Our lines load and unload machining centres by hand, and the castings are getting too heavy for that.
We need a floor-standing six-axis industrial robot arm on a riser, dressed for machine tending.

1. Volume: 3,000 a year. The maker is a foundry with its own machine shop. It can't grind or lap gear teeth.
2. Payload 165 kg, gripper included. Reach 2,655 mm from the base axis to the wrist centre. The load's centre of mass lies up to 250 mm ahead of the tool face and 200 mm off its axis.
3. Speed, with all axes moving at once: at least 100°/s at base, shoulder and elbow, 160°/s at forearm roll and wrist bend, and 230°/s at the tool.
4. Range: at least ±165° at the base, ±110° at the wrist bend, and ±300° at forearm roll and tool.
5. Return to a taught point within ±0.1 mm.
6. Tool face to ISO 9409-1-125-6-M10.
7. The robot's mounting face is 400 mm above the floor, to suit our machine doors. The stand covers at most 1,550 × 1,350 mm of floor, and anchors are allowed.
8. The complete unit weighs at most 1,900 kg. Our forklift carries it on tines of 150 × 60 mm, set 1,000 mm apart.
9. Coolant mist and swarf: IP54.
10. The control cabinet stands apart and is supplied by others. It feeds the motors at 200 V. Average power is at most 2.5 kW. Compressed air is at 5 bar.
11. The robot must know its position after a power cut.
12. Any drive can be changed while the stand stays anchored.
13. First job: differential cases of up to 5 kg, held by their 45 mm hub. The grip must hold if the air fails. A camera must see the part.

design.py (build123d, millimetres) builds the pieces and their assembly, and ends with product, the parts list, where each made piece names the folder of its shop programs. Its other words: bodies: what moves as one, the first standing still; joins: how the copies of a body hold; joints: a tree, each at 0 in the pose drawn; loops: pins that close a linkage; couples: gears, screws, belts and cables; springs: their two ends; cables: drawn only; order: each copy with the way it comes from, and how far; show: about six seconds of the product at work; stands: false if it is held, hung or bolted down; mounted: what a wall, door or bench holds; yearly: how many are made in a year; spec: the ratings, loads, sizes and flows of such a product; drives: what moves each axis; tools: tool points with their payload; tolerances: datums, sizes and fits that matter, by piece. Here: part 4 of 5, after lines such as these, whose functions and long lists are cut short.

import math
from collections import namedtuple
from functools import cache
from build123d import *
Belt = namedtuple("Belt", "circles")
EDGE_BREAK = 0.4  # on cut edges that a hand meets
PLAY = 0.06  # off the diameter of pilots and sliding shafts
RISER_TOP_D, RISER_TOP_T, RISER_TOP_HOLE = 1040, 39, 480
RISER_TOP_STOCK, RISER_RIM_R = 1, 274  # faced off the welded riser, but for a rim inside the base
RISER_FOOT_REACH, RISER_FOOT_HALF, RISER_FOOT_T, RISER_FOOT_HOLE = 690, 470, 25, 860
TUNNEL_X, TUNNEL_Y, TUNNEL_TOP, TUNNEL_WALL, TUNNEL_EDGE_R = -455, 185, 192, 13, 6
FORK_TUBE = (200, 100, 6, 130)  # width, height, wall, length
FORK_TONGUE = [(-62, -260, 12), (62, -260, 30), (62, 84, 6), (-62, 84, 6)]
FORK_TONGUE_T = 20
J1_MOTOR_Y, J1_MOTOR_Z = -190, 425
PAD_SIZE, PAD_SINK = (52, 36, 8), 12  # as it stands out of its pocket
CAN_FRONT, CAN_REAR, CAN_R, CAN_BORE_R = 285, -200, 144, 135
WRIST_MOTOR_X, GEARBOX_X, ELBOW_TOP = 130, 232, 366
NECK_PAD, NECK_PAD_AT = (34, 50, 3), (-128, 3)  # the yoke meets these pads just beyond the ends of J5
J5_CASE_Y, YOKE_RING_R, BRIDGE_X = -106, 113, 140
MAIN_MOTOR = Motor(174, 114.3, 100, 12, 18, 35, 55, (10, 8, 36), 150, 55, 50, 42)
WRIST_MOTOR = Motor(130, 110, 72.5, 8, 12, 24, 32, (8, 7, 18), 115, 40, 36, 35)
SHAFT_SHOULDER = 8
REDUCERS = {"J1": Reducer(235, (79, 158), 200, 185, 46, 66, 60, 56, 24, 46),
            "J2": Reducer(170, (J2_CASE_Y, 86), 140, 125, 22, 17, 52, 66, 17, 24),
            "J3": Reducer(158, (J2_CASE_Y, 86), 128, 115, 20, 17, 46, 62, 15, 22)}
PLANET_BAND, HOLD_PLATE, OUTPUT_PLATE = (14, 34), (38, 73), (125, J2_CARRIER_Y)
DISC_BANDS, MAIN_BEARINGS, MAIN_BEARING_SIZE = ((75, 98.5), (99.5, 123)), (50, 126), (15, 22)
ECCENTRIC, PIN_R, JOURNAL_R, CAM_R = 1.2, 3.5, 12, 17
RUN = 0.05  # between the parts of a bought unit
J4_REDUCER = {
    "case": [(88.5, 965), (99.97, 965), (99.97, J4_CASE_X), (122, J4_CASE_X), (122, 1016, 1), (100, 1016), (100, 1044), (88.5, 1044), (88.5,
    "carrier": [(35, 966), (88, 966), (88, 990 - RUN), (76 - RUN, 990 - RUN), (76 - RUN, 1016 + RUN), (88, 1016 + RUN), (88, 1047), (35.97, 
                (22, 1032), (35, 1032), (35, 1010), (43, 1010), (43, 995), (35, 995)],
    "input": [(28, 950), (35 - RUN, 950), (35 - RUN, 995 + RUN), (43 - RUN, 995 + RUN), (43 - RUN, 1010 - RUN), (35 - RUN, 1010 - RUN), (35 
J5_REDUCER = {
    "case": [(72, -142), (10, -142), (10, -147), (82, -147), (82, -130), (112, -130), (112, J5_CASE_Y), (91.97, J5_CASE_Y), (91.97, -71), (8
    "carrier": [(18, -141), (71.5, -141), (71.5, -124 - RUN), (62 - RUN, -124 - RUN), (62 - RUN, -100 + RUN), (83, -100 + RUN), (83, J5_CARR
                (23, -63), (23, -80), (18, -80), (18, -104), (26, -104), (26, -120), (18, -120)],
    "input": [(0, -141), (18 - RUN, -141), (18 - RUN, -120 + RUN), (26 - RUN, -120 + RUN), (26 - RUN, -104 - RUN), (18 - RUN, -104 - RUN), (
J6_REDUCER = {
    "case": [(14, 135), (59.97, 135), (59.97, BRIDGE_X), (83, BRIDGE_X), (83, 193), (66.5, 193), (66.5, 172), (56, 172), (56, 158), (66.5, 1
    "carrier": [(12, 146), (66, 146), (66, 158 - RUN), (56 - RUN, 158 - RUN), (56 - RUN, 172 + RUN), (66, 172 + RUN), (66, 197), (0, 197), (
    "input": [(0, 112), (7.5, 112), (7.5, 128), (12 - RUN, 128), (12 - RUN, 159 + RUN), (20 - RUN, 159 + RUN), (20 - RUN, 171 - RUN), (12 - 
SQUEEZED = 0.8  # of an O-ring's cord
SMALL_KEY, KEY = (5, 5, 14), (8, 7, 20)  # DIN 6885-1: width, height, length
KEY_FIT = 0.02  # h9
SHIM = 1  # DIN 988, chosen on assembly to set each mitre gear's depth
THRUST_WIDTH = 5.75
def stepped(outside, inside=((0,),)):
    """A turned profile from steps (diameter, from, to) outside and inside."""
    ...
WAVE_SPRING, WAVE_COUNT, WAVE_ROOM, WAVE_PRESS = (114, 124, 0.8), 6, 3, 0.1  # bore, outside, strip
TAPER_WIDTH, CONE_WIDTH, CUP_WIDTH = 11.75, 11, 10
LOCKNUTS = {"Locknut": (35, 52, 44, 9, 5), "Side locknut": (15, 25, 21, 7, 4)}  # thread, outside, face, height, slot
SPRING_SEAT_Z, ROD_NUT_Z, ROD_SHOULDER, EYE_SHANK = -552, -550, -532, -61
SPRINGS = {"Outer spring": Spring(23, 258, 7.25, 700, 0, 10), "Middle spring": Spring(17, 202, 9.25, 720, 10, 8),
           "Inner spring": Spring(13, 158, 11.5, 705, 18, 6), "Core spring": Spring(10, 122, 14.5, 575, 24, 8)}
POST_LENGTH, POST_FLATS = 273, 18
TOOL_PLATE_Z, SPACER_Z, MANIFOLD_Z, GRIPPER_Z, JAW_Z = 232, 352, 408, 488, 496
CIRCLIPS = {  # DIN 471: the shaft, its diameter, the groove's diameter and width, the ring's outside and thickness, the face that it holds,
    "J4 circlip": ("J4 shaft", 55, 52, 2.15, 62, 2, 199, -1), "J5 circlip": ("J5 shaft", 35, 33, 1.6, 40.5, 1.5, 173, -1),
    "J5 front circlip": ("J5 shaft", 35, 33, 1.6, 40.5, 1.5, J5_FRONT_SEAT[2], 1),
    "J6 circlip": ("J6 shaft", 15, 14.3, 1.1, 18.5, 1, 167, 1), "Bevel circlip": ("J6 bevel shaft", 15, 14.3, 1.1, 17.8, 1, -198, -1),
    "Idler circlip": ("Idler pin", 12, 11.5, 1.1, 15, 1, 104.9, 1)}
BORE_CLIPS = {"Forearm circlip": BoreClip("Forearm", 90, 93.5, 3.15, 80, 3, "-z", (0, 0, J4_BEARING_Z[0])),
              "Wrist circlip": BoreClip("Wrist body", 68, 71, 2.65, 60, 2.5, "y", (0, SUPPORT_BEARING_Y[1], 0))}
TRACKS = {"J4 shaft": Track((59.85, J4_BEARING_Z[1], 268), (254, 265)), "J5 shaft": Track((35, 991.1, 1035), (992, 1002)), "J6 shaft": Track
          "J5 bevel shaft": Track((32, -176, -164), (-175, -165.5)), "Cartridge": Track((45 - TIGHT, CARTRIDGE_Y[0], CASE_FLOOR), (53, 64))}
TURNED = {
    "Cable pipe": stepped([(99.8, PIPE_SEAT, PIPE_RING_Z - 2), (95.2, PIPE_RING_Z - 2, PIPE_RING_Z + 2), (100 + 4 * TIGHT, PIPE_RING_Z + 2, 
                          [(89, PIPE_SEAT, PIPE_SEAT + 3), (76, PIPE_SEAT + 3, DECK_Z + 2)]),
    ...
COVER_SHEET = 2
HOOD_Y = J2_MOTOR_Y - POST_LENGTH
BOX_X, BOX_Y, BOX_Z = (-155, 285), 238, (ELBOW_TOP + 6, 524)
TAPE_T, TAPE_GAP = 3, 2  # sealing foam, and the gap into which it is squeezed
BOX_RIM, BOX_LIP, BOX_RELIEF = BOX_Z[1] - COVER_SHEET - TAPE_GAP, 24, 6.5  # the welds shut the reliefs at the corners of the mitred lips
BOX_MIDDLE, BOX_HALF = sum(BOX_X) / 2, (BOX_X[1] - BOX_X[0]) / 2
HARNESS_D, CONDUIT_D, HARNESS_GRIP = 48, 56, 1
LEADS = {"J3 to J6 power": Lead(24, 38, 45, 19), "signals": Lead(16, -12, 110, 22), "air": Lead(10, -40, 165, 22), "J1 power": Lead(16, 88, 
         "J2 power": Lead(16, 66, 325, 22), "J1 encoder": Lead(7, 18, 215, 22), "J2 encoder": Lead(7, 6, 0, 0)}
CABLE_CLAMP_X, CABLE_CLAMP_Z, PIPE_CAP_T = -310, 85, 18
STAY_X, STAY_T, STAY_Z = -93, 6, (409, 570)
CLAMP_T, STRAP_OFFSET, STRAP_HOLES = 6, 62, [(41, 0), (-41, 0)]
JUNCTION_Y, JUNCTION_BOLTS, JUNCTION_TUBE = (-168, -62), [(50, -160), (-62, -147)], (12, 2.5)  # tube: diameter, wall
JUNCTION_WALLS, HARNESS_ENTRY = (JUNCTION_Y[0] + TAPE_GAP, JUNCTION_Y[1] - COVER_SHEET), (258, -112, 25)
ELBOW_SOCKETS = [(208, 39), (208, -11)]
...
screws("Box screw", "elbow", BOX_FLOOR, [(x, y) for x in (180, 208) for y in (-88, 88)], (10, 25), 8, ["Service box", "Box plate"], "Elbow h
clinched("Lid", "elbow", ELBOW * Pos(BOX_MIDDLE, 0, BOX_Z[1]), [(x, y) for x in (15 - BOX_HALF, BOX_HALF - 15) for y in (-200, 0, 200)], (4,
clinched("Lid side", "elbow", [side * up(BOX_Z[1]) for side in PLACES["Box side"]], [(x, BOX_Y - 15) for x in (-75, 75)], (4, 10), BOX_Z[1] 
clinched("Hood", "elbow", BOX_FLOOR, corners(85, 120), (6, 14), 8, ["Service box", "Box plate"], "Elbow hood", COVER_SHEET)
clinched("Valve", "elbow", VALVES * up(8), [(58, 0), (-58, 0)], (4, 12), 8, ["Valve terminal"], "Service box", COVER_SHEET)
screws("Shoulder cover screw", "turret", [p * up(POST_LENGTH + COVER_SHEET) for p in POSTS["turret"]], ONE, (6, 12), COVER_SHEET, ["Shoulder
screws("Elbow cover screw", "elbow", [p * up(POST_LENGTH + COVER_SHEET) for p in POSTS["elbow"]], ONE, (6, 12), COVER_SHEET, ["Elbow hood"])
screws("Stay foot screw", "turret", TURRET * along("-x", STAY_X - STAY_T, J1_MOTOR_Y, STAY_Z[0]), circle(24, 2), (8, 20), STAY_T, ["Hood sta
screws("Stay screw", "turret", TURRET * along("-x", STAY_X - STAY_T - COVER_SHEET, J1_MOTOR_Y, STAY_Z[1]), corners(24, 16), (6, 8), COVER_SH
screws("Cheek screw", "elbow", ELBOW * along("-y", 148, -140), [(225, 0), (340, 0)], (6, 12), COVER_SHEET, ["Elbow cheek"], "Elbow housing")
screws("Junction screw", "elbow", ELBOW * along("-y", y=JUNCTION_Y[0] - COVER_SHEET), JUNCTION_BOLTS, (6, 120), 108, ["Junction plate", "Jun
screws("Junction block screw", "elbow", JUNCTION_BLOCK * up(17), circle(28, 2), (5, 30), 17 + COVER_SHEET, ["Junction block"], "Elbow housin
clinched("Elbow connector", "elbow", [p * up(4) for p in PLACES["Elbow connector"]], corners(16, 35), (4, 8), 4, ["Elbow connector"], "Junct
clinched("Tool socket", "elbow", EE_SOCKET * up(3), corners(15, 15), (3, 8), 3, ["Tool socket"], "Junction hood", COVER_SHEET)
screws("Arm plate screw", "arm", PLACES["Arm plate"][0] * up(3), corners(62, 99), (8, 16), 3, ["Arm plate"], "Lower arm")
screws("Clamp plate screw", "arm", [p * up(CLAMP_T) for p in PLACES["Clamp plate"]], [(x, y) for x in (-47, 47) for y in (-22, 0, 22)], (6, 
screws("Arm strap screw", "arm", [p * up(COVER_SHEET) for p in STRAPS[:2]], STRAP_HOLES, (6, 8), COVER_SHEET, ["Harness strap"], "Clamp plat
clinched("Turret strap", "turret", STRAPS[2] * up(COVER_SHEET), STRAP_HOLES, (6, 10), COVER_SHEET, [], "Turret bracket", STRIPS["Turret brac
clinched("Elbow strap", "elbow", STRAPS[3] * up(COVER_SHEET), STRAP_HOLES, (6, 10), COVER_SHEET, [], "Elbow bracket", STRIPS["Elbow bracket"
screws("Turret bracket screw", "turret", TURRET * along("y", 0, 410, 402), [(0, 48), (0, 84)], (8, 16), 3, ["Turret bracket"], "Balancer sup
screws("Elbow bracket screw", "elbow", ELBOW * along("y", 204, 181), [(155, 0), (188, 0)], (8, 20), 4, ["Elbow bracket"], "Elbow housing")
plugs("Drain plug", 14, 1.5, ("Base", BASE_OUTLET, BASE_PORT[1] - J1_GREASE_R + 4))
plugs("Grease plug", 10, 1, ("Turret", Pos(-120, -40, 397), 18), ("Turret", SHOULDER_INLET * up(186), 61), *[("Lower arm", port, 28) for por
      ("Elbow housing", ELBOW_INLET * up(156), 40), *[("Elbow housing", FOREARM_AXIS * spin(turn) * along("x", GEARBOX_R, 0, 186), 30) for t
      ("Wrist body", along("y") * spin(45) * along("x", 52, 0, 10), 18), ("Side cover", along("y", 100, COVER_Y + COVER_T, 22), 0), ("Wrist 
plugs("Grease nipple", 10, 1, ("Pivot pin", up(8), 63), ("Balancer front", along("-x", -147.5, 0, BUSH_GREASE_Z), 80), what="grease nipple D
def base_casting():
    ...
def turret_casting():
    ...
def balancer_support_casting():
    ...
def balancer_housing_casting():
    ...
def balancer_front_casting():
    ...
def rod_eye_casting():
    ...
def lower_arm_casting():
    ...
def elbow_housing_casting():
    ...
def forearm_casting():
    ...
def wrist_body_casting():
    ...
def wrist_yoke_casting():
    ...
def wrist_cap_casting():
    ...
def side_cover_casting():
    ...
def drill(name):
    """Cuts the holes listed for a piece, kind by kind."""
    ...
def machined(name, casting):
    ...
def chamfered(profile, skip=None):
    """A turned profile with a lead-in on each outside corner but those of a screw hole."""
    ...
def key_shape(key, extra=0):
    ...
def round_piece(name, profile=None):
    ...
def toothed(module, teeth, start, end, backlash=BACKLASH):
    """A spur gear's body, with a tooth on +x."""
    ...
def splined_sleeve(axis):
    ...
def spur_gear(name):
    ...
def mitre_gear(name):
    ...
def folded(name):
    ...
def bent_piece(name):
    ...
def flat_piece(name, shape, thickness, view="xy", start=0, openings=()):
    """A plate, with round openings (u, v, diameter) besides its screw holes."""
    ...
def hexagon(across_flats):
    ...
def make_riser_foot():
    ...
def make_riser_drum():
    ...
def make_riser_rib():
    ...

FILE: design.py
def make_riser_top():
    with BuildPart() as top:
        turned(stepped([(RISER_TOP_D, 0, RISER_TOP_T), (2 * RISER_RIM_R, RISER_TOP_T, RISER_TOP_T + RISER_TOP_STOCK)], [(RISER_TOP_HOLE,)]))
        chamfer(top.edges().filter_by(GeomType.CIRCLE).group_by(SortBy.RADIUS)[-1], EDGE_BREAK)
        drill("Riser top")
    return top.part


def make_fork_tongue():
    return flat_piece("Fork tongue", FORK_TONGUE, FORK_TONGUE_T)


def make_fork_pocket():
    width, height, wall, length = FORK_TUBE
    with BuildPart() as pocket:
        with BuildSketch(Plane.YZ):
            RectangleRounded(width, height, 2 * wall)
            RectangleRounded(width - 2 * wall, height - 2 * wall, wall, mode=CUT)
        extrude(amount=length / 2, both=True)
    return pocket.part


def make_connector_panel():
    with BuildPart() as panel:
        with BuildSketch():
            RectangleRounded(360, 176, 6)
            with Locations(*[(x, 0) for x in SOCKET_X]):
                RectangleRounded(35, 112, 3, mode=CUT)  # size 24B
            with Locations(*[(BATTERY_X + x, y) for x, y in BOARD_HOLES]):
                Circle(2.1, mode=CUT)
            with Locations((BATTERY_X + 62, 0)):
                Circle(5, mode=CUT)  # the battery's leads
        extrude(amount=PANEL_T)
        drill("Connector panel")
    return panel.part


def make_balancer_cover():
    return flat_piece("Balancer cover", 156, 4)


def spring_length(spring):
    return CAN_FRONT - ROD_LINE.length - SPRING_SEAT_Z - 2 * spring.step


def coil_spring(name):
    spring = SPRINGS[name]
    return round_piece(name, ring(spring.outer / 2 - spring.wire, spring.outer / 2, 0, spring_length(spring)))


def make_shoulder_hood():
    with BuildPart() as hood:
        folded("Shoulder hood")
        slab(oblong(390, 450, 560, 620), "xz", HOOD_Y + 75, 0, mode=CUT)  # open under the motor's plugs
    return hood.part


def make_shoulder_plate():
    return flat_piece("Shoulder plate", SHOULDER_PLATE, COVER_SHEET, "xz", HOOD_Y - COVER_SHEET)


def make_elbow_back():
    return flat_piece("Elbow back", ELBOW_BACK, COVER_SHEET, "yz", STRIPS["Elbow hood"].start - COVER_SHEET)

def make_elbow_cheek():
    with BuildPart() as cheek:
        folded("Elbow cheek")
        slab(oblong(-146, -130, -190, 200), "yz", 120, 170, mode=CUT)  # the motors' leads pass here
        slab([(-185, ELBOW_TOP - 1), (-185, ELBOW_TOP), (-241, ELBOW_TOP), (-241, 304)], "yz", 120, 130, mode=CUT)
    return cheek.part


def make_hood_stay():
    return flat_piece("Hood stay", oblong(J1_MOTOR_Y - 40, J1_MOTOR_Y + 40, STAY_Z[0] - 13, STAY_Z[1] + 28, 6), STAY_T, "yz", STAY_X - STAY_T)


def make_junction_hood():
    floor = JUNCTION_WALLS[1]
    with BuildPart() as hood:
        folded("Junction hood")
        slab(oblong(-40, 40, -28, 28, 12), "xy", -2, 2, mode=CUT, at=along("x", *HARNESS_ENTRY))  # the harness comes in
        boss(12, -4, 2, ELBOW.inverse() * EE_SOCKET, mode=CUT)
        slab([(136, floor - 2), (138, floor), (136, floor)], "xy", -115, 70, mode=CUT)  # clears the back's bend
    return hood.part


def make_junction_back():
    with BuildPart() as back:
        folded("Junction back")
        slab(JUNCTION_PLATE, "xz", *JUNCTION_Y, mode=Mode.INTERSECT)
        slab(JUNCTION_NOSE, "xz", 15, 20, mode=CUT, at=ELBOW.inverse() * JUNCTION_BLOCK)
    return back.part


def make_junction_plate():
    with BuildPart() as plate:
        add(flat_piece("Junction plate", JUNCTION_PLATE, COVER_SHEET, "xz", JUNCTION_Y[0] - COVER_SHEET, [(*JUNCTION_OUTLET, GROMMET_D)]))
        for x, z in ELBOW_SOCKETS:
            slab(oblong(-26, 26, -17.5, 17.5, 3), "xz", -COVER_SHEET, 0, mode=CUT, at=Pos(x, JUNCTION_Y[0], z))  # size 6B
    return plate.part


def make_junction_spacer():
    d, wall = JUNCTION_TUBE
    return plain_ring(d - 2 * wall, d, JUNCTION_WALLS[1] - JUNCTION_Y[0])


def make_turret_bracket():
    with BuildPart() as bracket:
        folded("Turret bracket")
        slab([(120, 380), (170, 380), (170, 440), (120, 392)], "xz", 400, 420, mode=CUT)
    return bracket.part


def make_elbow_bracket():
    with BuildPart() as bracket:
        folded("Elbow bracket")
        slab([(226, 130), (310, 130), (310, 240), (226, 240)], "xz", 170, 192, mode=CUT)  # the harness passes here
    return bracket.part


def make_arm_plate():
    return flat_piece("Arm plate", oblong(-78, 78, -124, 124, 14), 3)


def make_clamp_plate():
    return flat_piece("Clamp plate", oblong(-58, 58, -34, STRAP_OFFSET + 26, 6), CLAMP_T)


def make_box_plate():
    return flat_piece("Box plate", oblong(-110, 226, -150, 170, 10), BOX_Z[0] - ELBOW_TOP)


def make_service_box():
    with BuildPart() as box:
        folded("Service box")
        for sx, sy in corners(1, 1):
            mitre = [(2 * COVER_SHEET, COVER_SHEET), (BOX_LIP, COVER_SHEET), (BOX_LIP, BOX_LIP - COVER_SHEET)]
            slab([(BOX_MIDDLE + sx * (BOX_HALF - u), sy * (BOX_Y - v)) for u, v in mitre], "xy", BOX_RIM - COVER_SHEET, BOX_RIM, mode=CUT)
        boss(CONDUIT_D / 2 + 1, -4, 2, ELBOW.inverse() * GLAND, mode=CUT)
        for spot in BOX_INLETS:
            boss(GROMMET_D / 2, BOX_Z[0], BOX_Z[0] + COVER_SHEET, Pos(*spot), mode=CUT)  # air and tool supply come in
        for spot in BOARD_HOLES:
            boss(2.1, 0, COVER_SHEET, ELBOW.inverse() * BOARDS["Tool board"][1] * Pos(*spot), mode=CUT)
    return box.part


def make_box_side():
    with BuildPart() as side:
        slab([(-BOX_HALF, BOX_Z[0], 4), (BOX_HALF, BOX_Z[0], 4), (BOX_HALF, BOX_RIM - BOX_RELIEF), (-BOX_HALF, BOX_RIM - BOX_RELIEF)], "xz", BOX_Y - COVER_SHEET, BOX_Y)
        folded("Box side")
        for sx in (1, -1):
            mitre = [(0, 2 * COVER_SHEET), (0, BOX_LIP), (BOX_LIP - 2 * COVER_SHEET, BOX_LIP)]
            slab([(sx * (BOX_HALF - BOX_RELIEF - u), BOX_Y - v) for u, v in mitre], "xy", BOX_RIM - COVER_SHEET, BOX_RIM, mode=CUT)
        boss(25, -COVER_SHEET, 0, BLANK_HOLE, mode=CUT)
    return side.part


def make_box_lid():
    return flat_piece("Box lid", oblong(*BOX_X, -BOX_Y, BOX_Y, 3), COVER_SHEET)


def column_piece(name, start, end):
    with BuildPart() as block:
        with BuildSketch(Plane.XY.offset(start)):
            Rectangle(SPACER_SIZE, SPACER_SIZE)
        extrude(amount=end - start)
        drill(name)
    return block.part


def make_tool_spacer():
    return column_piece("Tool spacer", TOOL_PLATE_Z, SPACER_Z)


def make_manifold():
    return column_piece("Manifold", SPACER_Z, MANIFOLD_Z)


def make_finger():
    return flat_piece("Finger", FINGER, FINGER_T, "xz", -FINGER_T / 2)


def make_conduit_bracket():
    shape = [(62, -28, 4), (120, -28, 10), (128, -46, 6), (CONDUIT_R + 46, -46, 6), (CONDUIT_R + 46, 46, 6), (128, 46, 6), (120, 28, 10), (62, 28, 4)]
    return flat_piece("Conduit bracket", shape, 4, openings=[(CONDUIT_R, 0, CONDUIT_D + 2)])


def make_camera_bracket():
    wide, near, far = GUARD_HALF + 8, CAMERA_R - GUARD_SPAN - 9, CAMERA_R + GUARD_SPAN + 9
    shape = [(60, -42, 4), (near - 10, -42, 10), (near, -wide, 6), (far, -wide, 6), (far, wide, 6), (near, wide, 6), (near - 10, 42, 10), (60, 42, 4)]
    return flat_piece("Camera bracket", shape, 4, openings=[(CAMERA_R, 0, 24)])


def wire_bow(path, plane):
    with BuildPart() as bow:
        with BuildLine(plane) as line:
            FilletPolyline(*path, radius=GUARD_BEND)
        with BuildSketch(Plane(line.wire() @ 0, z_dir=line.wire() % 0)):
            Circle(GUARD_WIRE / 2)
        sweep(path=line.wire())
    return bow.part


def make_guard_bow():
    return wire_bow(GUARD_BOW, Plane.YZ)


def make_guard_rail():
    return wire_bow(GUARD_RAIL, Plane.XY)


def bare_board(name):
    width, height = BOARD_SIZE
    return flat_piece(name, oblong(-width / 2, width / 2, -height / 2, height / 2), BOARD_T, openings=[(*p, CLEARANCE[3]) for p in BOARD_HOLES])


# ================================================================ bought pieces
@cache
def socket_screw(d, length, washer):
    washer_d, lift = WASHER[d] if washer else (0, 0)
    with BuildPart() as screw:
        turned([(0, -length), (d / 2 - 0.4, -length), (d / 2, 0.4 - length), (d / 2, 0), (HEAD[d] / 2, 0), (HEAD[d] / 2, 0.9 * d), (0.44 * HEAD[d], d), (0, d)], up(lift))
        slab(hexagon(SOCKET[d]), "xy", 0.45 * d, d, mode=CUT, at=up(lift))
        if washer:
            boss(washer_d / 2, 0, lift)
    return screw.part


def plain_ring(bore_d, outer_d, width):
    with BuildPart() as piece:
        turned(ring(bore_d / 2, outer_d / 2, 0, width))
    return piece.part


def diamond_pin():
    d, length = DIAMOND_PIN
    with BuildPart() as pin:
        turned(chamfered(stepped([(d, 0, DIAMOND_SHANK), (DIAMOND_HEAD_D, DIAMOND_SHANK, length)])))
        with BuildSketch(Plane.XY.offset(DIAMOND_SHANK)):
            Circle(d)
            Polygon(*DIAMOND_HEAD, mode=CUT)
        extrude(amount=length - DIAMOND_SHANK, mode=CUT)
    return pin.part

def bearing_part(name, part):  # the balls or needles count to the outer ring or the cage
    bore_d, outer_d, width = BEARINGS[name]
    inner_race, outer_race = [bore_d + share * (outer_d - bore_d) for share in (0.32, 0.68 if f"{name} cage" in PIECES else 0.32)]
    body = plain_ring(*{"inner": (bore_d, inner_race), "cage": (inner_race + RUN, outer_race + RUN), "outer": (outer_race + 2 * RUN, outer_d)}[part], width)
    has_balls = part == ("cage" if f"{name} cage" in PIECES else "outer")
    with BuildPart() as piece:
        add(body)
        if "ball" in PIECES[f"{name} outer ring"]["bought"]:
            with Locations(up(width / 2)):
                Torus((bore_d + outer_d) / 4, 0.15 * (outer_d - bore_d) + (0 if has_balls else RUN), mode=Mode.ADD if has_balls else CUT)
    return piece.part


def taper_part(name, part):  # from the cone's back to the cup's; the rollers count to the cone
    bore_d, outer_d, width = BEARINGS[name]
    mouth = width - CUP_WIDTH

    def race(z, gap=0):
        return outer_d / 2 - 1.5 - (z - mouth) * math.tan(math.radians(13)) + gap, z

    profiles = {"inner": [(bore_d / 2, 0), ((bore_d + outer_d) / 4, 0), race(mouth), race(CONE_WIDTH), (bore_d / 2, CONE_WIDTH)],
                "outer": [race(mouth, RUN), (outer_d / 2, mouth), (outer_d / 2, width), race(width, RUN)]}
    return round_piece(f"{name} {part} ring", profiles[part])


def lip_seal(bore_d, outer_d, width):
    r, wall = bore_d / 2, (outer_d - bore_d) / 2
    with BuildPart() as seal:
        turned([(r, 0.1 * width), (r + 2, 0.1 * width), (r + 3, width - 2), (r + wall - 2, width - 2), (r + wall - 2, 0), (r + wall, 0), (r + wall, width), (r + 1, width), (r, 0.4 * width)])
    return seal.part


def o_ring(r, cord, height=0, side=0):
    with BuildPart() as seal:
        with Locations(up(height - side * SQUEEZED * cord / 2)):
            Torus(r, cord / 2)
    return seal.part


def headless_screw(d, length):
    with BuildPart() as screw:
        turned([(0, -length), (d / 2 - 1, -length), (d / 2, 1 - length), (d / 2, 0), (0, 0)])
        slab(hexagon(d / 2), "xy", -4, 0, mode=CUT)
    return screw.part


def clinch_nut(name):
    d = NUTS[name][0]
    shank, body, height = CLINCH[d]
    with BuildPart() as nut:
        turned(stepped([(shank, -0.9, 0), (body, 0, height)], [(d,)]))
    return nut.part


def split_ring(inside, outside, thickness, gap):  # a circlip without its eyes
    with BuildPart() as clip:
        turned(ring(inside / 2, outside / 2, 0, thickness))
        slab(oblong(-outside, 0, -gap / 2, gap / 2), "xy", 0, thickness, mode=CUT)
    return clip.part


def circlip(name):
    _, d, groove, _, outside, thickness, *_ = CIRCLIPS[name]
    return split_ring(groove, outside, thickness, d / 5)


def bore_clip(name):
    clip = BORE_CLIPS[name]
    return split_ring(clip.inside, clip.groove, clip.thickness, clip.d / 4)


def parallel_key(key):
    width, height, length = key
    with BuildPart() as piece:
        add(key_shape((width - KEY_FIT, height, length - KEY_FIT)))
    return piece.part


def octagon(square, cut, r=3):
    half = square / 2
    return [(*tuple(point(spin(turn), half, y))[:2], r) for turn in (0, 90, 180, 270) for y in (cut - half, half - cut)]


def bearing_bands(m):
    return {"front": (2 - m.flange, 3), "rear": (1 - m.stack, 10 - m.stack)}


def motor_stator(name, m):
    with BuildPart() as stator:
        slab(octagon(m.square, 8), "xy", -m.flange, 0)
        slab(octagon(m.square, 0.29 * m.square), "xy", -m.stack, -m.flange)
        boss((m.pilot - PLAY) / 2, 0, 5)
        boss(0.25 * m.square + 0.5, 12 - m.stack, -m.flange, mode=CUT)
        boss(m.shaft / 2 + 3 + RUN, -m.stack, 5, mode=CUT)
        for start, end in bearing_bands(m).values():
            boss(m.shaft + RUN, start - RUN, end + RUN, mode=CUT)
        drill(name)
    return stator.part


def motor_rotor(name, m):
    with BuildPart() as rotor:
        disc = -m.stack - m.brake / 2
        turned(stepped([(10, -m.stack - m.brake - 20, disc - 4), (0.55 * m.square, disc - 4, disc + 4), (m.shaft + 6, disc + 4, 12 + RUN - m.stack),
                        (0.5 * m.square, 12 + RUN - m.stack, -m.flange - RUN), (m.shaft + 6, -m.flange - RUN, SHAFT_SHOULDER), (m.shaft, SHAFT_SHOULDER, m.reach)]), spin(90))
        add(key_place(m.key, m.shaft, (SHAFT_SHOULDER + m.reach) / 2) * key_shape(m.key))
        drill(name)
    return rotor.part


def motor_bearing(m, end):
    with BuildPart() as balls:
        turned(ring(m.shaft / 2 + 3 + RUN, m.shaft, *bearing_bands(m)[end]))
    return balls.part


def motor_brake(m):
    back = -m.stack - m.brake
    with BuildPart() as brake:
        slab(octagon(m.square, 0.29 * m.square), "xy", back, -m.stack)
        boss(0.275 * m.square + 1, back + m.brake / 2 - 4.2, back + m.brake / 2 + 4.2, mode=CUT)
        boss(m.shaft / 2 + 4, back, -m.stack, mode=CUT)
        boss(0.1 * m.square, -24, 0, POWER_PLUG[m], 2)
    return brake.part


def motor_encoder(m):
    back = -m.stack - m.brake
    with BuildPart() as cap:
        slab(octagon(2 * m.cap_r, 0.55 * m.cap_r, 6), "xy", back - m.cap, back)
        fillet(cap.edges().group_by(Axis.Z)[0], 4)
        boss(m.cap_r - 4, back - m.cap + 10, back, mode=CUT)
        boss(7, -12, 0, ENCODER_PLUG[m], 1)
    return cap.part


def case_turn(axis):
    """How far the case stands turned against the carrier."""
    x = way(CARRIERS[axis][1].inverse() * CASES[axis][1], 1, 0, 0)
    return math.degrees(math.atan2(x.Y, x.X))


def reducer_case(axis):
    rv = REDUCERS[axis]
    r, body_r, (near, far) = rv.carrier_r, rv.body_r - PLAY / 2, rv.flange
    band = MAIN_BEARINGS[0] + MAIN_BEARING_SIZE[1], MAIN_BEARINGS[1]
    with BuildPart() as case:
        turned([(r, 40), (body_r - 1, 40), (body_r, 41), (body_r, 158), (r + 8, 158), (r + 8, 149), (r, 149), (r, band[1]), (r - 5, band[1]), (r - 5, band[0]), (r, band[0])])
        turned(ring(body_r - 2, rv.flange_r, near, far))
        with Locations(up(sum(band) / 2)), PolarLocations(r - 5, rv.pins, -case_turn(axis)):
            Cylinder(PIN_R, band[1] - band[0] - 4)
        drill(f"{axis} reducer case")
    return case.part


def carrier_posts(rv, grow, start, end):
    orbit, r = rv.sun + rv.planet, rv.post_r + grow
    post = SlotArc(Edge.make_three_point_arc(*(polar(orbit, share * rv.post_arc) for share in (-0.5, 0, 0.5))), 2 * r, mode=Mode.PRIVATE).face()
    return [Solid.extrude(post, (0, 0, end - start)).moved(spin(turn) * up(start)) for turn in (60, 180, 300)]


def reducer_carrier(axis):
    rv = REDUCERS[axis]
    race, posts = rv.carrier_r - MAIN_BEARING_SIZE[0] - RUN, carrier_posts(rv, 0, HOLD_PLATE[1], OUTPUT_PLATE[0])
    near, far = MAIN_BEARINGS[0] - RUN, MAIN_BEARINGS[1] + MAIN_BEARING_SIZE[1] + RUN
    with BuildPart() as carrier:
        turned([(rv.bore_r, HOLD_PLATE[0]), (race + 6, HOLD_PLATE[0]), (race + 6, near), (race, near), (race, HOLD_PLATE[1]), (rv.bore_r, HOLD_PLATE[1])])
        add(posts)
        turned([(rv.bore_r, OUTPUT_PLATE[0]), (race, OUTPUT_PLATE[0]), (race, far), (race + 6, far), (rv.carrier_r, far + 1.5), (rv.carrier_r, OUTPUT_PLATE[1]), (rv.bore_r, OUTPUT_PLATE[1])])
        for spot in circle(rv.sun + rv.planet, 3):
            boss(JOURNAL_R + RUN, 30, 147, Pos(*spot), mode=CUT)
        if axis == "J1":
            turned([(0, 30), (62.5, 30), (62.5, 53), (57, 53), (57, 54), (0, 54)], mode=CUT)
        drill(f"{axis} reducer carrier")
    return carrier.part


def reducer_crank(axis):
    with BuildPart() as crank:
        add(toothed(2, REDUCERS[axis].planet, *PLANET_BAND))
        boss(JOURNAL_R, PLANET_BAND[1], 146)
        boss(CAM_R, HOLD_PLATE[1] + RUN, 99, Pos(ECCENTRIC, 0))
        boss(CAM_R, 99, OUTPUT_PLATE[0] - RUN, Pos(-ECCENTRIC, 0))
    return crank.part


def reducer_disc(axis, second):
    rv = REDUCERS[axis]
    pins, pin_circle, reach = rv.pins, rv.carrier_r - 5, PIN_R + 0.3

    def rim(lobes):
        t = 2 * math.pi * lobes / (pins - 1)
        lean = t + math.atan2(math.sin((1 - pins) * t), pin_circle / (ECCENTRIC * pins) - math.cos((1 - pins) * t))
        x = pin_circle * math.cos(t) - reach * math.cos(lean) - ECCENTRIC * math.cos(pins * t)
        y = pin_circle * math.sin(t) - reach * math.sin(lean) - ECCENTRIC * math.sin(pins * t)
        return Vector(-x, -y, start) if second else Vector(x, y, start)

    start, end = DISC_BANDS[second]
    arcs = [Edge.make_three_point_arc(rim(k + a), rim(k + (a + b) / 2), rim(k + b)) for k in range(pins - 1) for a, b in ((-0.16, 0.16), (0.16, 0.84))]
    windows = carrier_posts(rv, ECCENTRIC + 1, start, end)
    with BuildPart() as disc:
        add(Solid.extrude(Face(Wire(arcs)), (0, 0, end - start)))
        add(windows, mode=CUT)
        boss(rv.bore_r + 2, start, end, mode=CUT)
        for spot in circle(rv.sun + rv.planet, 3):
            boss(CAM_R + RUN, start, end, Pos(*spot), mode=CUT)
    return disc.part


def reducer_bearing(axis):
    outer_d = 2 * REDUCERS[axis].carrier_r
    return plain_ring(outer_d - 2 * MAIN_BEARING_SIZE[0], outer_d, MAIN_BEARING_SIZE[1])


def reducer_seal(axis):
    return lip_seal(2 * REDUCERS[axis].carrier_r, 2 * REDUCERS[axis].carrier_r + 16, 9)


def make_j6_reducer_case():
    with BuildPart() as case:
        slab([(sx * x, sy * y, 8) for sx, sy in corners(1, 1) for x, y in ((105, 34), (68, 84))[::sx * sy]], "xy", BRIDGE_X, 168)
        boss(80, BRIDGE_X, 168, mode=CUT)
        turned(J6_REDUCER["case"])
        drill("J6 reducer case")
    return case.part


def make_floor_anchor():
    with BuildPart() as anchor:
        boss(12, -RISER_FOOT_T, 70, edge=2)
        slab(hexagon(13), "xy", 70, 84)
        boss(24, 0, 5)
        slab(hexagon(36), "xy", 5, 26)
        slab(hexagon(36), "xy", 26, 47, at=spin(30))
    return anchor.part


def make_eyebolt():
    with BuildPart() as eyebolt:
        turned([(0, -20), (8, -20), (8, 0), (17.5, 0), (17.5, 5), (9, 13), (0, 13)])
        with Locations(along("y", z=33)):
            Torus(24.5, 7)
    return eyebolt.part


def make_rod_nut():
    with BuildPart() as nut:
        slab(hexagon(46), "xy", 0, 22)
        boss(22, 22, 30, edge=3)
        boss(15, 0, 30, mode=CUT)
    return nut.part


def locknut(name):
    d, outside, face_d, height, slot = LOCKNUTS[name]
    with BuildPart() as nut:
        turned([(d / 2, 0), (outside / 2, 0), (outside / 2, height * 2 / 3), (face_d / 2, height), (d / 2, height)])
        with PolarLocations(outside / 2, 4):
            Box(4, slot, 3 * height, mode=CUT)
    return nut.part


def make_wave_spring():
    bore_d, outer_d, strip = WAVE_SPRING
    swing = (WAVE_ROOM - strip) / 2 + WAVE_PRESS
    rims = [Edge.make_spline([Vector(*polar(d / 2, angle), swing * (1 + math.sin(math.radians(WAVE_COUNT * angle))) - WAVE_PRESS) for angle in range(3, 358, 3)]) for d in (bore_d, outer_d)]
    with BuildPart() as spring:
        add(Solid.extrude(Face.make_surface_from_curves(*rims), (0, 0, strip)))
    return spring.part


def make_stop_pad():
    length, width, height = PAD_SIZE
    return flat_piece("Stop pad", oblong(-width / 2, width / 2, -length / 2, length / 2, 3), height + PAD_SINK, start=-PAD_SINK)


def make_neck_pad():
    length, width, height = NECK_PAD
    return flat_piece("Neck pad", oblong(-length / 2, length / 2, -width / 2, width / 2, 5), height)


def housed_connector(name, width, length, flange, height, screw_room):
    with BuildPart() as connector:
        slab(oblong(-width / 2, width / 2, -length / 2 - screw_room, length / 2 + screw_room, 4), "xy", 0, flange)
        slab(oblong(1 - width / 2, width / 2 - 1, -length / 2, length / 2, 6), "xy", 1, height, 3)
        slab(oblong(0, width / 2 + 2, -length / 4, length / 4, 2), "xy", flange + 8, flange + 18)  # locking lever
        slab(oblong(-17, 17, 4.5 - length / 2, length / 2 - 4.5, 3), "xy", -8, 1)  # the insert
        drill(name)
    return connector.part


def make_tool_socket():
    with BuildPart() as socket:
        slab(oblong(-19, 19, -19, 19, 4), "xy", 0, 3)
        turned(stepped([(23, -8, 3), (28, 3, 14), (34, 14, 30), (22, 30, 48)]))
        drill("Tool socket")
    return socket.part


def make_junction_block():
    with BuildPart() as block:
        slab(oblong(-43, 43, -15, 16, 3), "xy", 0, 73, 2)
        slab(JUNCTION_NOSE, "xz", 15, 22)
        drill("Junction block")
    return block.part


def foam_frame(name, shape, width, view, start):
    with BuildPart() as frame:
        slab(shape, view, start, start + TAPE_T)
        extrude(Face(outline([p[:2] for p in shape], view, start).outer_wire().offset_2d(-width)), TAPE_T, both=True, mode=CUT)
        drill(name)
    return frame.part


def make_harness_grommet():
    with BuildPart() as grommet:
        slab(oblong(-40, 40, -28, 28, 12), "xy", -4, 1)
        slab(oblong(-44, 44, -32, 32, 16), "xy", 1, 4)
        boss((HARNESS_D - HARNESS_GRIP) / 2, -40, 40, Rot(0, 45, 0), mode=CUT)
    return grommet.part


def make_strap_liner():
    with BuildPart() as liner:
        slab(oblong(-25, 25, 0, 50, 2), "xz", -22, 22)
        for y in (-24, 22):
            slab(oblong(-27, 27, 0, 52, 4), "xz", y, y + 2)
        boss((HARNESS_D - HARNESS_GRIP) / 2, -24, 24, along("y", z=25), mode=CUT)
    return liner.part


def make_cable_clamp():
    with BuildPart() as clamp:
        slab(oblong(-55, 103, TUNNEL_WALL, 108), "yz", -12, 12)
        for lead in LEADS.values():
            boss(lead.d / 2, -12, 12, along("x", 0, lead.y, CABLE_CLAMP_Z), mode=CUT)
        drill("Cable clamp")
    return clamp.part


def make_pipe_cap():
    with BuildPart() as cap:
        turned([(46, 0), (73, 0), (73, PIPE_CAP_T, 2), (0, PIPE_CAP_T), (0, 4), (46, 4)])
        for lead in LEADS.values():
            boss(lead.d / 2, 0, PIPE_CAP_T, Pos(*polar(lead.r, lead.angle)), mode=CUT)
        drill("Pipe cap")
    return cap.part


def make_grease_nipple():
    with BuildPart() as nipple:
        turned([(0, -PLUG_LENGTH), (5, -PLUG_LENGTH), (5, 1), (4, 4), (2.4, 7), (3.25, 9, 1), (2, 11), (0, 11)])
        slab(hexagon(11), "xy", 1, 4)
    return nipple.part


def make_sensor_distributor():
    with BuildPart() as distributor:
        slab(oblong(-22, 22, -32, 28, 3), "xy", 0, 24)
        for plug in DISTRIBUTOR_PLUGS:
            turned(stepped([(20, -42, -24), (14, -24, -20), (17, -20, 0)]), plug)
        drill("Sensor distributor")
    return distributor.part


def make_grommet():
    return round_piece("Grommet", stepped([(GROMMET_D, -5, 0), (22, 0, 3)], [(8.4,)]))


def make_battery_case():
    with BuildPart() as case:
        slab(oblong(-78, 78, -44, 44, 6), "xy", 0, 38)
        for x in (-54, -18, 18, 54):
            slab([(x - 17.2, 4, 17), (x + 17.2, 4, 17), (x + 17.2, 40), (x - 17.2, 40)], "xz", -30.75, 30.75, mode=CUT)
        drill("Battery case")
    return case.part


def make_air_inlet():
    with BuildPart() as union:
        turned(stepped([(16, -12, 0), (18, 0, 24)]))
        slab(hexagon(22), "xy", 0, 8)
        boss(3, -12, 24, mode=CUT)
    return union.part


def make_air_fitting():
    with BuildPart() as elbow:
        turned(stepped([(10, -6, 0), (18, 0, 30), (10, 30, 40)]))
        boss(7, 0, 24, along("-x", z=19), 1)
    return elbow.part


def make_valve_terminal():
    with BuildPart() as terminal:
        slab(oblong(-66, 66, -30, 30, 3), "xy", 0, 8)
        slab(oblong(-50, 50, -30, 30), "xy", 8, 30)
        for y in (-14, 14):
            slab(oblong(-48, 48, y - 11, y + 11, 2), "xy", 30, 62)
        drill("Valve terminal")
    return terminal.part


def make_conduit_gland():
    with BuildPart() as gland:
        slab(oblong(-37, 37, -37, 37, 8), "xy", 0, GLAND_SLEEVE)
        turned([(0, GLAND_SLEEVE), (36, GLAND_SLEEVE), (36, 44), (39, 52), (39, 60, 2), (0, 60)])
        turned([(0, 0), (CONDUIT_D / 2 + 0.5, 0), (CONDUIT_D / 2 + 0.5, 35, 100), (CONDUIT_D / 2 + 7, 60), (0, 60)], mode=CUT)
        drill("Conduit gland")
    return gland.part


def make_conduit_holder():
    with BuildPart() as holder:
        slab(oblong(-18, 18, -57, 57, 5), "xy", 0, 10)
        slab(Belt([(0, HOLDER_RISE, 40), (-32, 10, 0), (32, 10, 0)]), "yz", -15, 15)
        boss(CONDUIT_D / 2 + 3, -20, 20, along("x", z=HOLDER_RISE), mode=CUT)
        drill("Conduit holder")
    return holder.part


def make_swivel_holder():
    with BuildPart() as holder:
        boss(SWIVEL_STUD[0] / 2, -SWIVEL_STUD[1], 0)
        boss(38, 0, 10, edge=2)
        slab(Belt([(0, HOLDER_RISE, 40), (-30, 9, 0), (30, 9, 0)]), "yz", -15, 15)
        boss(CONDUIT_D / 2 + 3, -20, 20, along("x", z=HOLDER_RISE), mode=CUT, blend=4)
    return holder.part


def jaw_section(gap):
    return [(side * (y + gap), z + gap * rise) for side in (1, -1) for y, z, rise in ((14, 470, -1), (14, 478, 1), (10, 478, 1), (10, JAW_Z, 0))[::side]]


def make_gripper_body():
    with BuildPart() as body:
        turned(stepped([(108, MANIFOLD_Z, 460), (120, 460, GRIPPER_Z)]))
        for turn in (0, 120, 240):
            slab(jaw_section(RUN), "yz", 18, 70, mode=CUT, at=spin(turn))
            slab(oblong(-12, 12, 436, 456, 2), "yz", 50, 62, at=spin(turn))  # jaw sensor
            for y, z in corners(6, 5):
                boss(2.75, 62, 64, spin(turn) * along("x", 0, y, 446 + z), 0.5)
        drill("Gripper body")
    return body.part


def make_camera():
    with BuildPart() as camera:
        slab(oblong(-26, 26, -30, 30, 5), "xy", 0, 62)
        turned([(0, -34), (9, -34), (9, 62), (22, 62), (22, 90), (50, 90, 3), (50, 112), (45, 112), (24, 100), (0, 100)])
        drill("Camera")
    return camera.part


def make_workpiece():
    with BuildPart() as case:
        turned(WORKPIECE)
        slab(oblong(-26, 26, 594, 642, 20), "yz", -70, 70, mode=CUT)
    return case.part


# ================================================================ made pieces of the families above
def make_base():
    return machined("Base", base_casting())


def make_cable_pipe():
    return round_piece("Cable pipe")


def make_pipe_bush():
    return round_piece("Pipe bush")


def make_centre_gear():
    return spur_gear("Centre gear")


def make_j1_wheel():
    return spur_gear("J1 wheel")


def make_j1_pinion():
    return spur_gear("J1 pinion")


def make_sun_pinion():
    return spur_gear("Sun pinion")


def make_turret():
    return machined("Turret", turret_casting())


def make_balancer_support():
    return machined("Balancer support", balancer_support_casting())


def make_balancer_housing():
    return machined("Balancer housing", balancer_housing_casting())


def make_balancer_front():
    return machined("Balancer front", balancer_front_casting())


def make_guide_bush():
    return round_piece("Guide bush")


def make_balancer_rod():
    return round_piece("Balancer rod")


def make_rod_eye():
    return machined("Rod eye", rod_eye_casting())


def make_spring_seat():
    return round_piece("Spring seat")


def make_spring_guide():
    return round_piece("Spring guide")


def make_outer_spring():
    return coil_spring("Outer spring")


def make_middle_spring():
    return coil_spring("Middle spring")


def make_inner_spring():
    return coil_spring("Inner spring")


def make_core_spring():
    return coil_spring("Core spring")


def make_pivot_pin():
    return round_piece("Pivot pin")


def make_rod_pin():
    return round_piece("Rod pin")


def make_eye_washer():
    return round_piece("Eye washer")


def make_lower_arm():
    return machined("Lower arm", lower_arm_casting())


def make_elbow_housing():
    return machined("Elbow housing", elbow_housing_casting())


def make_forearm():
    return machined("Forearm", forearm_casting())


def make_j4_pinion():
    return spur_gear("J4 pinion")


def make_j4_gear():
    return spur_gear("J4 gear")


def make_j4_shaft():
    return round_piece("J4 shaft")


def make_j5_pinion():
    return spur_gear("J5 pinion")


def make_j5_gear():
    return spur_gear("J5 gear")


def make_j5_shaft():
    return round_piece("J5 shaft")


def make_j6_pinion():
    return spur_gear("J6 pinion")


def make_j6_gear():
    return spur_gear("J6 gear")


def make_j6_shaft():
    return round_piece("J6 shaft")


def make_wrist_body():
    return machined("Wrist body", wrist_body_casting())


def make_j5_coupling():
    return splined_sleeve("J5")


def make_j5_bevel_shaft():
    return round_piece("J5 bevel shaft")


def make_j6_coupling():
    return splined_sleeve("J6")


def make_j6_bevel_shaft():
    return round_piece("J6 bevel shaft")


def make_large_mitre_gear():
    return mitre_gear("Large mitre gear")


def make_small_mitre_gear():
    return mitre_gear("Small mitre gear")


def make_inner_spacer():
    return round_piece("Inner spacer")


def make_outer_spacer():
    return round_piece("Outer spacer")


def make_bearing_retainer():
    return round_piece("Bearing retainer")


def make_wrist_yoke():
    return machined("Wrist yoke", wrist_yoke_casting())


def make_wrist_cap():
    return machined("Wrist cap", wrist_cap_casting())


def make_side_cover():
    return machined("Side cover", side_cover_casting())


def make_cartridge():
    return round_piece("Cartridge")


def make_cross_shaft():
    return round_piece("Cross shaft")


def make_cone_spacer():
    return round_piece("Cone spacer")


def make_side_gear():
    return spur_gear("Side gear")


def make_idler_gear():
    return spur_gear("Idler gear")


def make_idler_pin():
    return round_piece("Idler pin")


def make_tool_flange():
    return round_piece("Tool flange")


def make_cover_post():
    with BuildPart() as post:
        slab(hexagon(POST_FLATS), "xy", -30, POST_LENGTH)
        turned(chamfered(TURNED["Cover post"]), mode=Mode.INTERSECT)
        drill("Cover post")
    return post.part


def make_elbow_hood():
    return bent_piece("Elbow hood")


def make_harness_strap():
    return bent_piece("Harness strap")


def make_battery_board():
    return bare_board("Battery board")


def make_tool_board():
    return bare_board("Tool board")


def make_conduit_plate():
    return bent_piece("Conduit plate")


def make_tool_plate():
    return round_piece("Tool plate")


# ================================================================ assembly
def copies(name, piece):
    return [place * piece for place in PLACES[name]]


def screw_copies(name):
    return copies(name, socket_screw(*SCREWS[name]))


if __name__ == "__main__":
    assembly = Compound(children=[
        *copies("Riser foot", make_riser_foot()),  # Riser foot
        *copies("Riser drum", make_riser_drum()),  # Riser drum
        *copies("Riser top", make_riser_top()),  # Riser top
        *copies("Riser rib", make_riser_rib()),  # Riser rib
        *copies("Floor anchor", make_floor_anchor()),  # Floor anchor
        *copies("Base", make_base()),  # Base
        *copies("Fork tongue", make_fork_tongue()),  # Fork tongue
        *copies("Fork pocket", make_fork_pocket()),  # Fork pocket
        *copies("Eyebolt", make_eyebolt()),  # Eyebolt
        *copies("Connector panel", make_connector_panel()),  # Connector panel
        *copies("Base connector", housed_connector("Base connector", 43, 120, 5, 78, 10)),  # Base connector
        *copies("Cable clamp", make_cable_clamp()),  # Cable clamp
        *copies("Battery case", make_battery_case()),  # Battery case
        *copies("Battery lid", flat_piece("Battery lid", oblong(-78, 78, -44, 44, 6), 3)),  # Battery lid
        *copies("Cell", round_piece("Cell", stepped([(34, 0, 60), (9, 60, 61.5)]))),  # Cell
        *copies("Air inlet", make_air_inlet()),  # Air inlet
        *copies("J1 reducer case", reducer_case("J1")),  # J1 reducer case
        *copies("J1 reducer carrier", reducer_carrier("J1")),  # J1 reducer carrier
        *copies("J1 reducer crank", reducer_crank("J1")),  # J1 reducer crank
        *copies("J1 reducer first disc", reducer_disc("J1", second=False)),  # J1 reducer first disc
        *copies("J1 reducer second disc", reducer_disc("J1", second=True)),  # J1 reducer second disc
        *copies("J1 reducer main bearing", reducer_bearing("J1")),  # J1 reducer main bearing
        *copies("J1 reducer lip seal", reducer_seal("J1")),  # J1 reducer lip seal
        *copies("J2 reducer case", reducer_case("J2")),  # J2 reducer case
        *copies("J2 reducer carrier", reducer_carrier("J2")),  # J2 reducer carrier
        *copies("J2 reducer crank", reducer_crank("J2")),  # J2 reducer crank
        *copies("J2 reducer first disc", reducer_disc("J2", second=False)),  # J2 reducer first disc
        *copies("J2 reducer second disc", reducer_disc("J2", second=True)),  # J2 reducer second disc
        *copies("J2 reducer main bearing", reducer_bearing("J2")),  # J2 reducer main bearing
        *copies("J2 reducer lip seal", reducer_seal("J2")),  # J2 reducer lip seal
        *copies("J3 reducer case", reducer_case("J3")),  # J3 reducer case
        *copies("J3 reducer carrier", reducer_carrier("J3")),  # J3 reducer carrier
        *copies("J3 reducer crank", reducer_crank("J3")),  # J3 reducer crank
        *copies("J3 reducer first disc", reducer_disc("J3", second=False)),  # J3 reducer first disc
        *copies("J3 reducer second disc", reducer_disc("J3", second=True)),  # J3 reducer second disc
        *copies("J3 reducer main bearing", reducer_bearing("J3")),  # J3 reducer main bearing
        *copies("J3 reducer lip seal", reducer_seal("J3")),  # J3 reducer lip seal
        *copies("Main motor stator", motor_stator("Main motor stator", MAIN_MOTOR)),  # Main motor stator
        *copies("Main motor rotor", motor_rotor("Main motor rotor", MAIN_MOTOR)),  # Main motor rotor
        *copies("Main motor front bearing", motor_bearing(MAIN_MOTOR, "front")),  # Main motor front bearing
        *copies("Main motor rear bearing", motor_bearing(MAIN_MOTOR, "rear")),  # Main motor rear bearing
        *copies("Main motor brake", motor_brake(MAIN_MOTOR)),  # Main motor brake
        *copies("Main motor encoder", motor_encoder(MAIN_MOTOR)),  # Main motor encoder
        *copies("Wrist motor stator", motor_stator("Wrist motor stator", WRIST_MOTOR)),  # Wrist motor stator
        *copies("Wrist motor rotor", motor_rotor("Wrist motor rotor", WRIST_MOTOR)),  # Wrist motor rotor
        *copies("Wrist motor front bearing", motor_bearing(WRIST_MOTOR, "front")),  # Wrist motor front bearing
        *copies("Wrist motor rear bearing", motor_bearing(WRIST_MOTOR, "rear")),  # Wrist motor rear bearing
        *copies("Wrist motor brake", motor_brake(WRIST_MOTOR)),  # Wrist motor brake
        *copies("Wrist motor encoder", motor_encoder(WRIST_MOTOR)),  # Wrist motor encoder
        *copies("Cable pipe", make_cable_pipe()),  # Cable pipe
        *copies("Pipe bush", make_pipe_bush()),  # Pipe bush
        *copies("Pipe O-ring", o_ring(48.8, 3)),  # Pipe O-ring
        *copies("Centre gear", make_centre_gear()),  # Centre gear
        *copies("J1 wheel", make_j1_wheel()),  # J1 wheel
        *copies("J1 pinion", make_j1_pinion()),  # J1 pinion
        *copies("Sun pinion", make_sun_pinion()),  # Sun pinion
        *copies("Centre bearing inner ring", bearing_part("Centre bearing", "inner")),  # Centre bearing inner ring
        *copies("Centre bearing outer ring", bearing_part("Centre bearing", "outer")),  # Centre bearing outer ring
        *copies("Wave spring", make_wave_spring()),  # Wave spring
        *copies("Pipe seal", lip_seal(*SEALS["Pipe seal"])),  # Pipe seal
        *copies("Pipe cap", make_pipe_cap()),  # Pipe cap
        *copies("Turret", make_turret()),  # Turret
        *copies("Stop pad", make_stop_pad()),  # Stop pad
        *copies("Balancer support", make_balancer_support()),  # Balancer support
        *copies("Balancer housing", make_balancer_housing()),  # Balancer housing
        *copies("Balancer front", make_balancer_front()),  # Balancer front
        *copies("Balancer cover", make_balancer_cover()),  # Balancer cover
        *copies("Guide bush", make_guide_bush()),  # Guide bush
        *copies("Rod wiper", plain_ring(45 - PLAY, 53, 4)),  # Rod wiper
        *copies("Balancer rod", make_balancer_rod()),  # Balancer rod
        *copies("Rod eye", make_rod_eye()),  # Rod eye
        *copies("Spring seat", make_spring_seat()),  # Spring seat
        *copies("Spring guide", make_spring_guide()),  # Spring guide
        *copies("Rod nut", make_rod_nut()),  # Rod nut
        *copies("Eye set screw", headless_screw(6, 10)),  # Eye set screw
        *copies("Outer spring", make_outer_spring()),  # Outer spring
        *copies("Middle spring", make_middle_spring()),  # Middle spring
        *copies("Inner spring", make_inner_spring()),  # Inner spring
        *copies("Core spring", make_core_spring()),  # Core spring
        *copies("Pivot pin", make_pivot_pin()),  # Pivot pin
        *copies("Rod pin", make_rod_pin()),  # Rod pin
        *copies("Pivot bearing inner ring", bearing_part("Pivot bearing", "inner")),  # Pivot bearing inner ring
        *copies("Pivot bearing outer ring", bearing_part("Pivot bearing", "outer")),  # Pivot bearing outer ring
        *copies("Eye bearing inner ring", bearing_part("Eye bearing", "inner")),  # Eye bearing inner ring
        *copies("Eye bearing outer ring", bearing_part("Eye bearing", "outer")),  # Eye bearing outer ring
        *copies("Eye washer", make_eye_washer()),  # Eye washer
        *copies("Pivot washer", plain_ring(40, 50, 2.5)),  # Pivot washer
        *copies("Lower arm", make_lower_arm()),  # Lower arm
        *copies("Elbow housing", make_elbow_housing()),  # Elbow housing
        *copies("Forearm", make_forearm()),  # Forearm
        *copies("J4 pinion", make_j4_pinion()),  # J4 pinion
        *copies("J4 gear", make_j4_gear()),  # J4 gear
        *copies("J4 shaft", make_j4_shaft()),  # J4 shaft
        *copies("J5 pinion", make_j5_pinion()),  # J5 pinion
        *copies("J5 gear", make_j5_gear()),  # J5 gear
        *copies("J5 shaft", make_j5_shaft()),  # J5 shaft
        *copies("J6 pinion", make_j6_pinion()),  # J6 pinion
        *copies("J6 gear", make_j6_gear()),  # J6 gear
        *copies("J6 shaft", make_j6_shaft()),  # J6 shaft
        *copies("J4 shaft bearing inner ring", bearing_part("J4 shaft bearing", "inner")),  # J4 shaft bearing inner ring
        *copies("J4 shaft bearing outer ring", bearing_part("J4 shaft bearing", "outer")),  # J4 shaft bearing outer ring
        *copies("J5 shaft bearing inner ring", bearing_part("J5 shaft bearing", "inner")),  # J5 shaft bearing inner ring
        *copies("J5 shaft bearing outer ring", bearing_part("J5 shaft bearing", "outer")),  # J5 shaft bearing outer ring
        *copies("Small bearing inner ring", taper_part("Small bearing", "inner")),  # Small bearing inner ring
        *copies("Small bearing outer ring", taper_part("Small bearing", "outer")),  # Small bearing outer ring
        *copies("J6 shaft bearing inner ring", bearing_part("J6 shaft bearing", "inner")),  # J6 shaft bearing inner ring
        *copies("J6 shaft bearing outer ring", bearing_part("J6 shaft bearing", "outer")),  # J6 shaft bearing outer ring
        *copies("J4 shaft seal", lip_seal(TRACKS["J4 shaft"].step[0], *SEALS["J4 shaft seal"][1:])),  # J4 shaft seal
        *copies("J5 shaft seal", lip_seal(*SEALS["J5 shaft seal"])),  # J5 shaft seal
        *copies("J6 shaft seal", lip_seal(*SEALS["J6 shaft seal"])),  # J6 shaft seal
        *copies("Bevel seal", lip_seal(*SEALS["Bevel seal"])),  # Bevel seal
        *copies("J4 reducer case", round_piece("J4 reducer case", J4_REDUCER["case"])),  # J4 reducer case
        *copies("J4 reducer carrier", round_piece("J4 reducer carrier", J4_REDUCER["carrier"])),  # J4 reducer carrier
        *copies("J4 reducer input", round_piece("J4 reducer input", J4_REDUCER["input"])),  # J4 reducer input
        *copies("J5 reducer case", round_piece("J5 reducer case", J5_REDUCER["case"])),  # J5 reducer case
        *copies("J5 reducer carrier", round_piece("J5 reducer carrier", J5_REDUCER["carrier"])),  # J5 reducer carrier
        *copies("J5 reducer input", round_piece("J5 reducer input", J5_REDUCER["input"])),  # J5 reducer input
        *copies("J6 reducer case", make_j6_reducer_case()),  # J6 reducer case
        *copies("J6 reducer carrier", round_piece("J6 reducer carrier", J6_REDUCER["carrier"])),  # J6 reducer carrier
        *copies("J6 reducer input", round_piece("J6 reducer input", J6_REDUCER["input"])),  # J6 reducer input
        *copies("Wrist body", make_wrist_body()),  # Wrist body
        *copies("Neck pad", make_neck_pad()),  # Neck pad
        *copies("J5 coupling", make_j5_coupling()),  # J5 coupling
        *copies("J5 bevel shaft", make_j5_bevel_shaft()),  # J5 bevel shaft
        *copies("J6 coupling", make_j6_coupling()),  # J6 coupling
        *copies("J6 bevel shaft", make_j6_bevel_shaft()),  # J6 bevel shaft
        *copies("Large mitre gear", make_large_mitre_gear()),  # Large mitre gear
        *copies("Small mitre gear", make_small_mitre_gear()),  # Small mitre gear
        *copies("Large shim", plain_ring(30.1, 42, SHIM)),  # Large shim
        *copies("Small shim", plain_ring(15.1, 21, SHIM)),  # Small shim
        *copies("Neck bearing inner ring", bearing_part("Neck bearing", "inner")),  # Neck bearing inner ring
        *copies("Neck bearing outer ring", bearing_part("Neck bearing", "outer")),  # Neck bearing outer ring
        *copies("Neck seal", lip_seal(*SEALS["Neck seal"])),  # Neck seal
        *copies("Retainer O-ring", o_ring(34.8, 3)),  # Retainer O-ring
        *copies("Needle bearing", plain_ring(15 + RUN, 21, 16)),  # Needle bearing
        *copies("Thrust bearing", plain_ring(15 + RUN, 28, THRUST_WIDTH - RUN)),  # Thrust bearing
        *copies("Thin bearing inner ring", bearing_part("Thin bearing", "inner")),  # Thin bearing inner ring
        *copies("Thin bearing outer ring", bearing_part("Thin bearing", "outer")),  # Thin bearing outer ring
        *copies("Thin bearing cage", bearing_part("Thin bearing", "cage")),  # Thin bearing cage

        *copies("Inner spacer", make_inner_spacer()),  # Inner spacer
        *copies("Outer spacer", make_outer_spacer()),  # Outer spacer
        *copies("Bearing retainer", make_bearing_retainer()),  # Bearing retainer
        *copies("Locknut", locknut("Locknut")),  # Locknut
        *copies("Wrist yoke", make_wrist_yoke()),  # Wrist yoke
        *copies("Wrist cap", make_wrist_cap()),  # Wrist cap
        *copies("Side cover", make_side_cover()),  # Side cover
        *copies("Cartridge", make_cartridge()),  # Cartridge
        *copies("Cross shaft", make_cross_shaft()),  # Cross shaft
        *copies("Side gear", make_side_gear()),  # Side gear
        *copies("Cone spacer", make_cone_spacer()),  # Cone spacer
        *copies("Setting shim", plain_ring(15.1, 21, SHIM)),  # Setting shim
        *copies("Side locknut", locknut("Side locknut")),  # Side locknut
        *copies("Idler gear", make_idler_gear()),  # Idler gear
        *copies("Idler pin", make_idler_pin()),  # Idler pin
        *copies("Idler bearing inner ring", bearing_part("Idler bearing", "inner")),  # Idler bearing inner ring
        *copies("Idler bearing outer ring", bearing_part("Idler bearing", "outer")),  # Idler bearing outer ring
        *copies("Support bearing inner ring", bearing_part("Support bearing", "inner")),  # Support bearing inner ring
        *copies("Support bearing outer ring", bearing_part("Support bearing", "outer")),  # Support bearing outer ring
        *copies("Wrist seal", lip_seal(*SEALS["Wrist seal"])),  # Wrist seal
        *copies("Tool flange", make_tool_flange()),  # Tool flange
        *copies("Main motor stator O-ring", o_ring(*O_RINGS["Main motor stator"])),  # Main motor stator O-ring
        *copies("Wrist motor stator O-ring", o_ring(*O_RINGS["Wrist motor stator"])),  # Wrist motor stator O-ring
        *copies("J1 reducer case O-ring", o_ring(*O_RINGS["J1 reducer case"])),  # J1 reducer case O-ring
        *copies("J1 reducer carrier O-ring", o_ring(*O_RINGS["J1 reducer carrier"])),  # J1 reducer carrier O-ring
        *copies("J2 reducer case O-ring", o_ring(*O_RINGS["J2 reducer case"])),  # J2 reducer case O-ring
        *copies("J3 reducer case O-ring", o_ring(*O_RINGS["J3 reducer case"])),  # J3 reducer case O-ring
        *copies("J4 reducer case O-ring", o_ring(*O_RINGS["J4 reducer case"])),  # J4 reducer case O-ring
        *copies("J5 reducer case O-ring", o_ring(*O_RINGS["J5 reducer case"])),  # J5 reducer case O-ring
        *copies("J6 reducer case O-ring", o_ring(*O_RINGS["J6 reducer case"])),  # J6 reducer case O-ring
        *copies("J2 reducer carrier O-ring", o_ring(*O_RINGS["J2 reducer carrier"])),  # J2 reducer carrier O-ring
        *copies("J3 reducer carrier O-ring", o_ring(*O_RINGS["J3 reducer carrier"])),  # J3 reducer carrier O-ring
        *copies("J4 reducer carrier O-ring", o_ring(*O_RINGS["J4 reducer carrier"])),  # J4 reducer carrier O-ring
        *copies("J5 reducer carrier O-ring", o_ring(*O_RINGS["J5 reducer carrier"])),  # J5 reducer carrier O-ring
        *copies("J4 circlip", circlip("J4 circlip")),  # J4 circlip
        *copies("J5 circlip", circlip("J5 circlip")),  # J5 circlip
        *copies("J5 front circlip", circlip("J5 front circlip")),  # J5 front circlip
        *copies("J6 circlip", circlip("J6 circlip")),  # J6 circlip
        *copies("Bevel circlip", circlip("Bevel circlip")),  # Bevel circlip
        *copies("Idler circlip", circlip("Idler circlip")),  # Idler circlip
        *copies("Forearm circlip", bore_clip("Forearm circlip")),  # Forearm circlip
        *copies("Wrist circlip", bore_clip("Wrist circlip")),  # Wrist circlip
        *copies("Small key", parallel_key(SMALL_KEY)),  # Small key
        *copies("Key", parallel_key(KEY)),  # Key
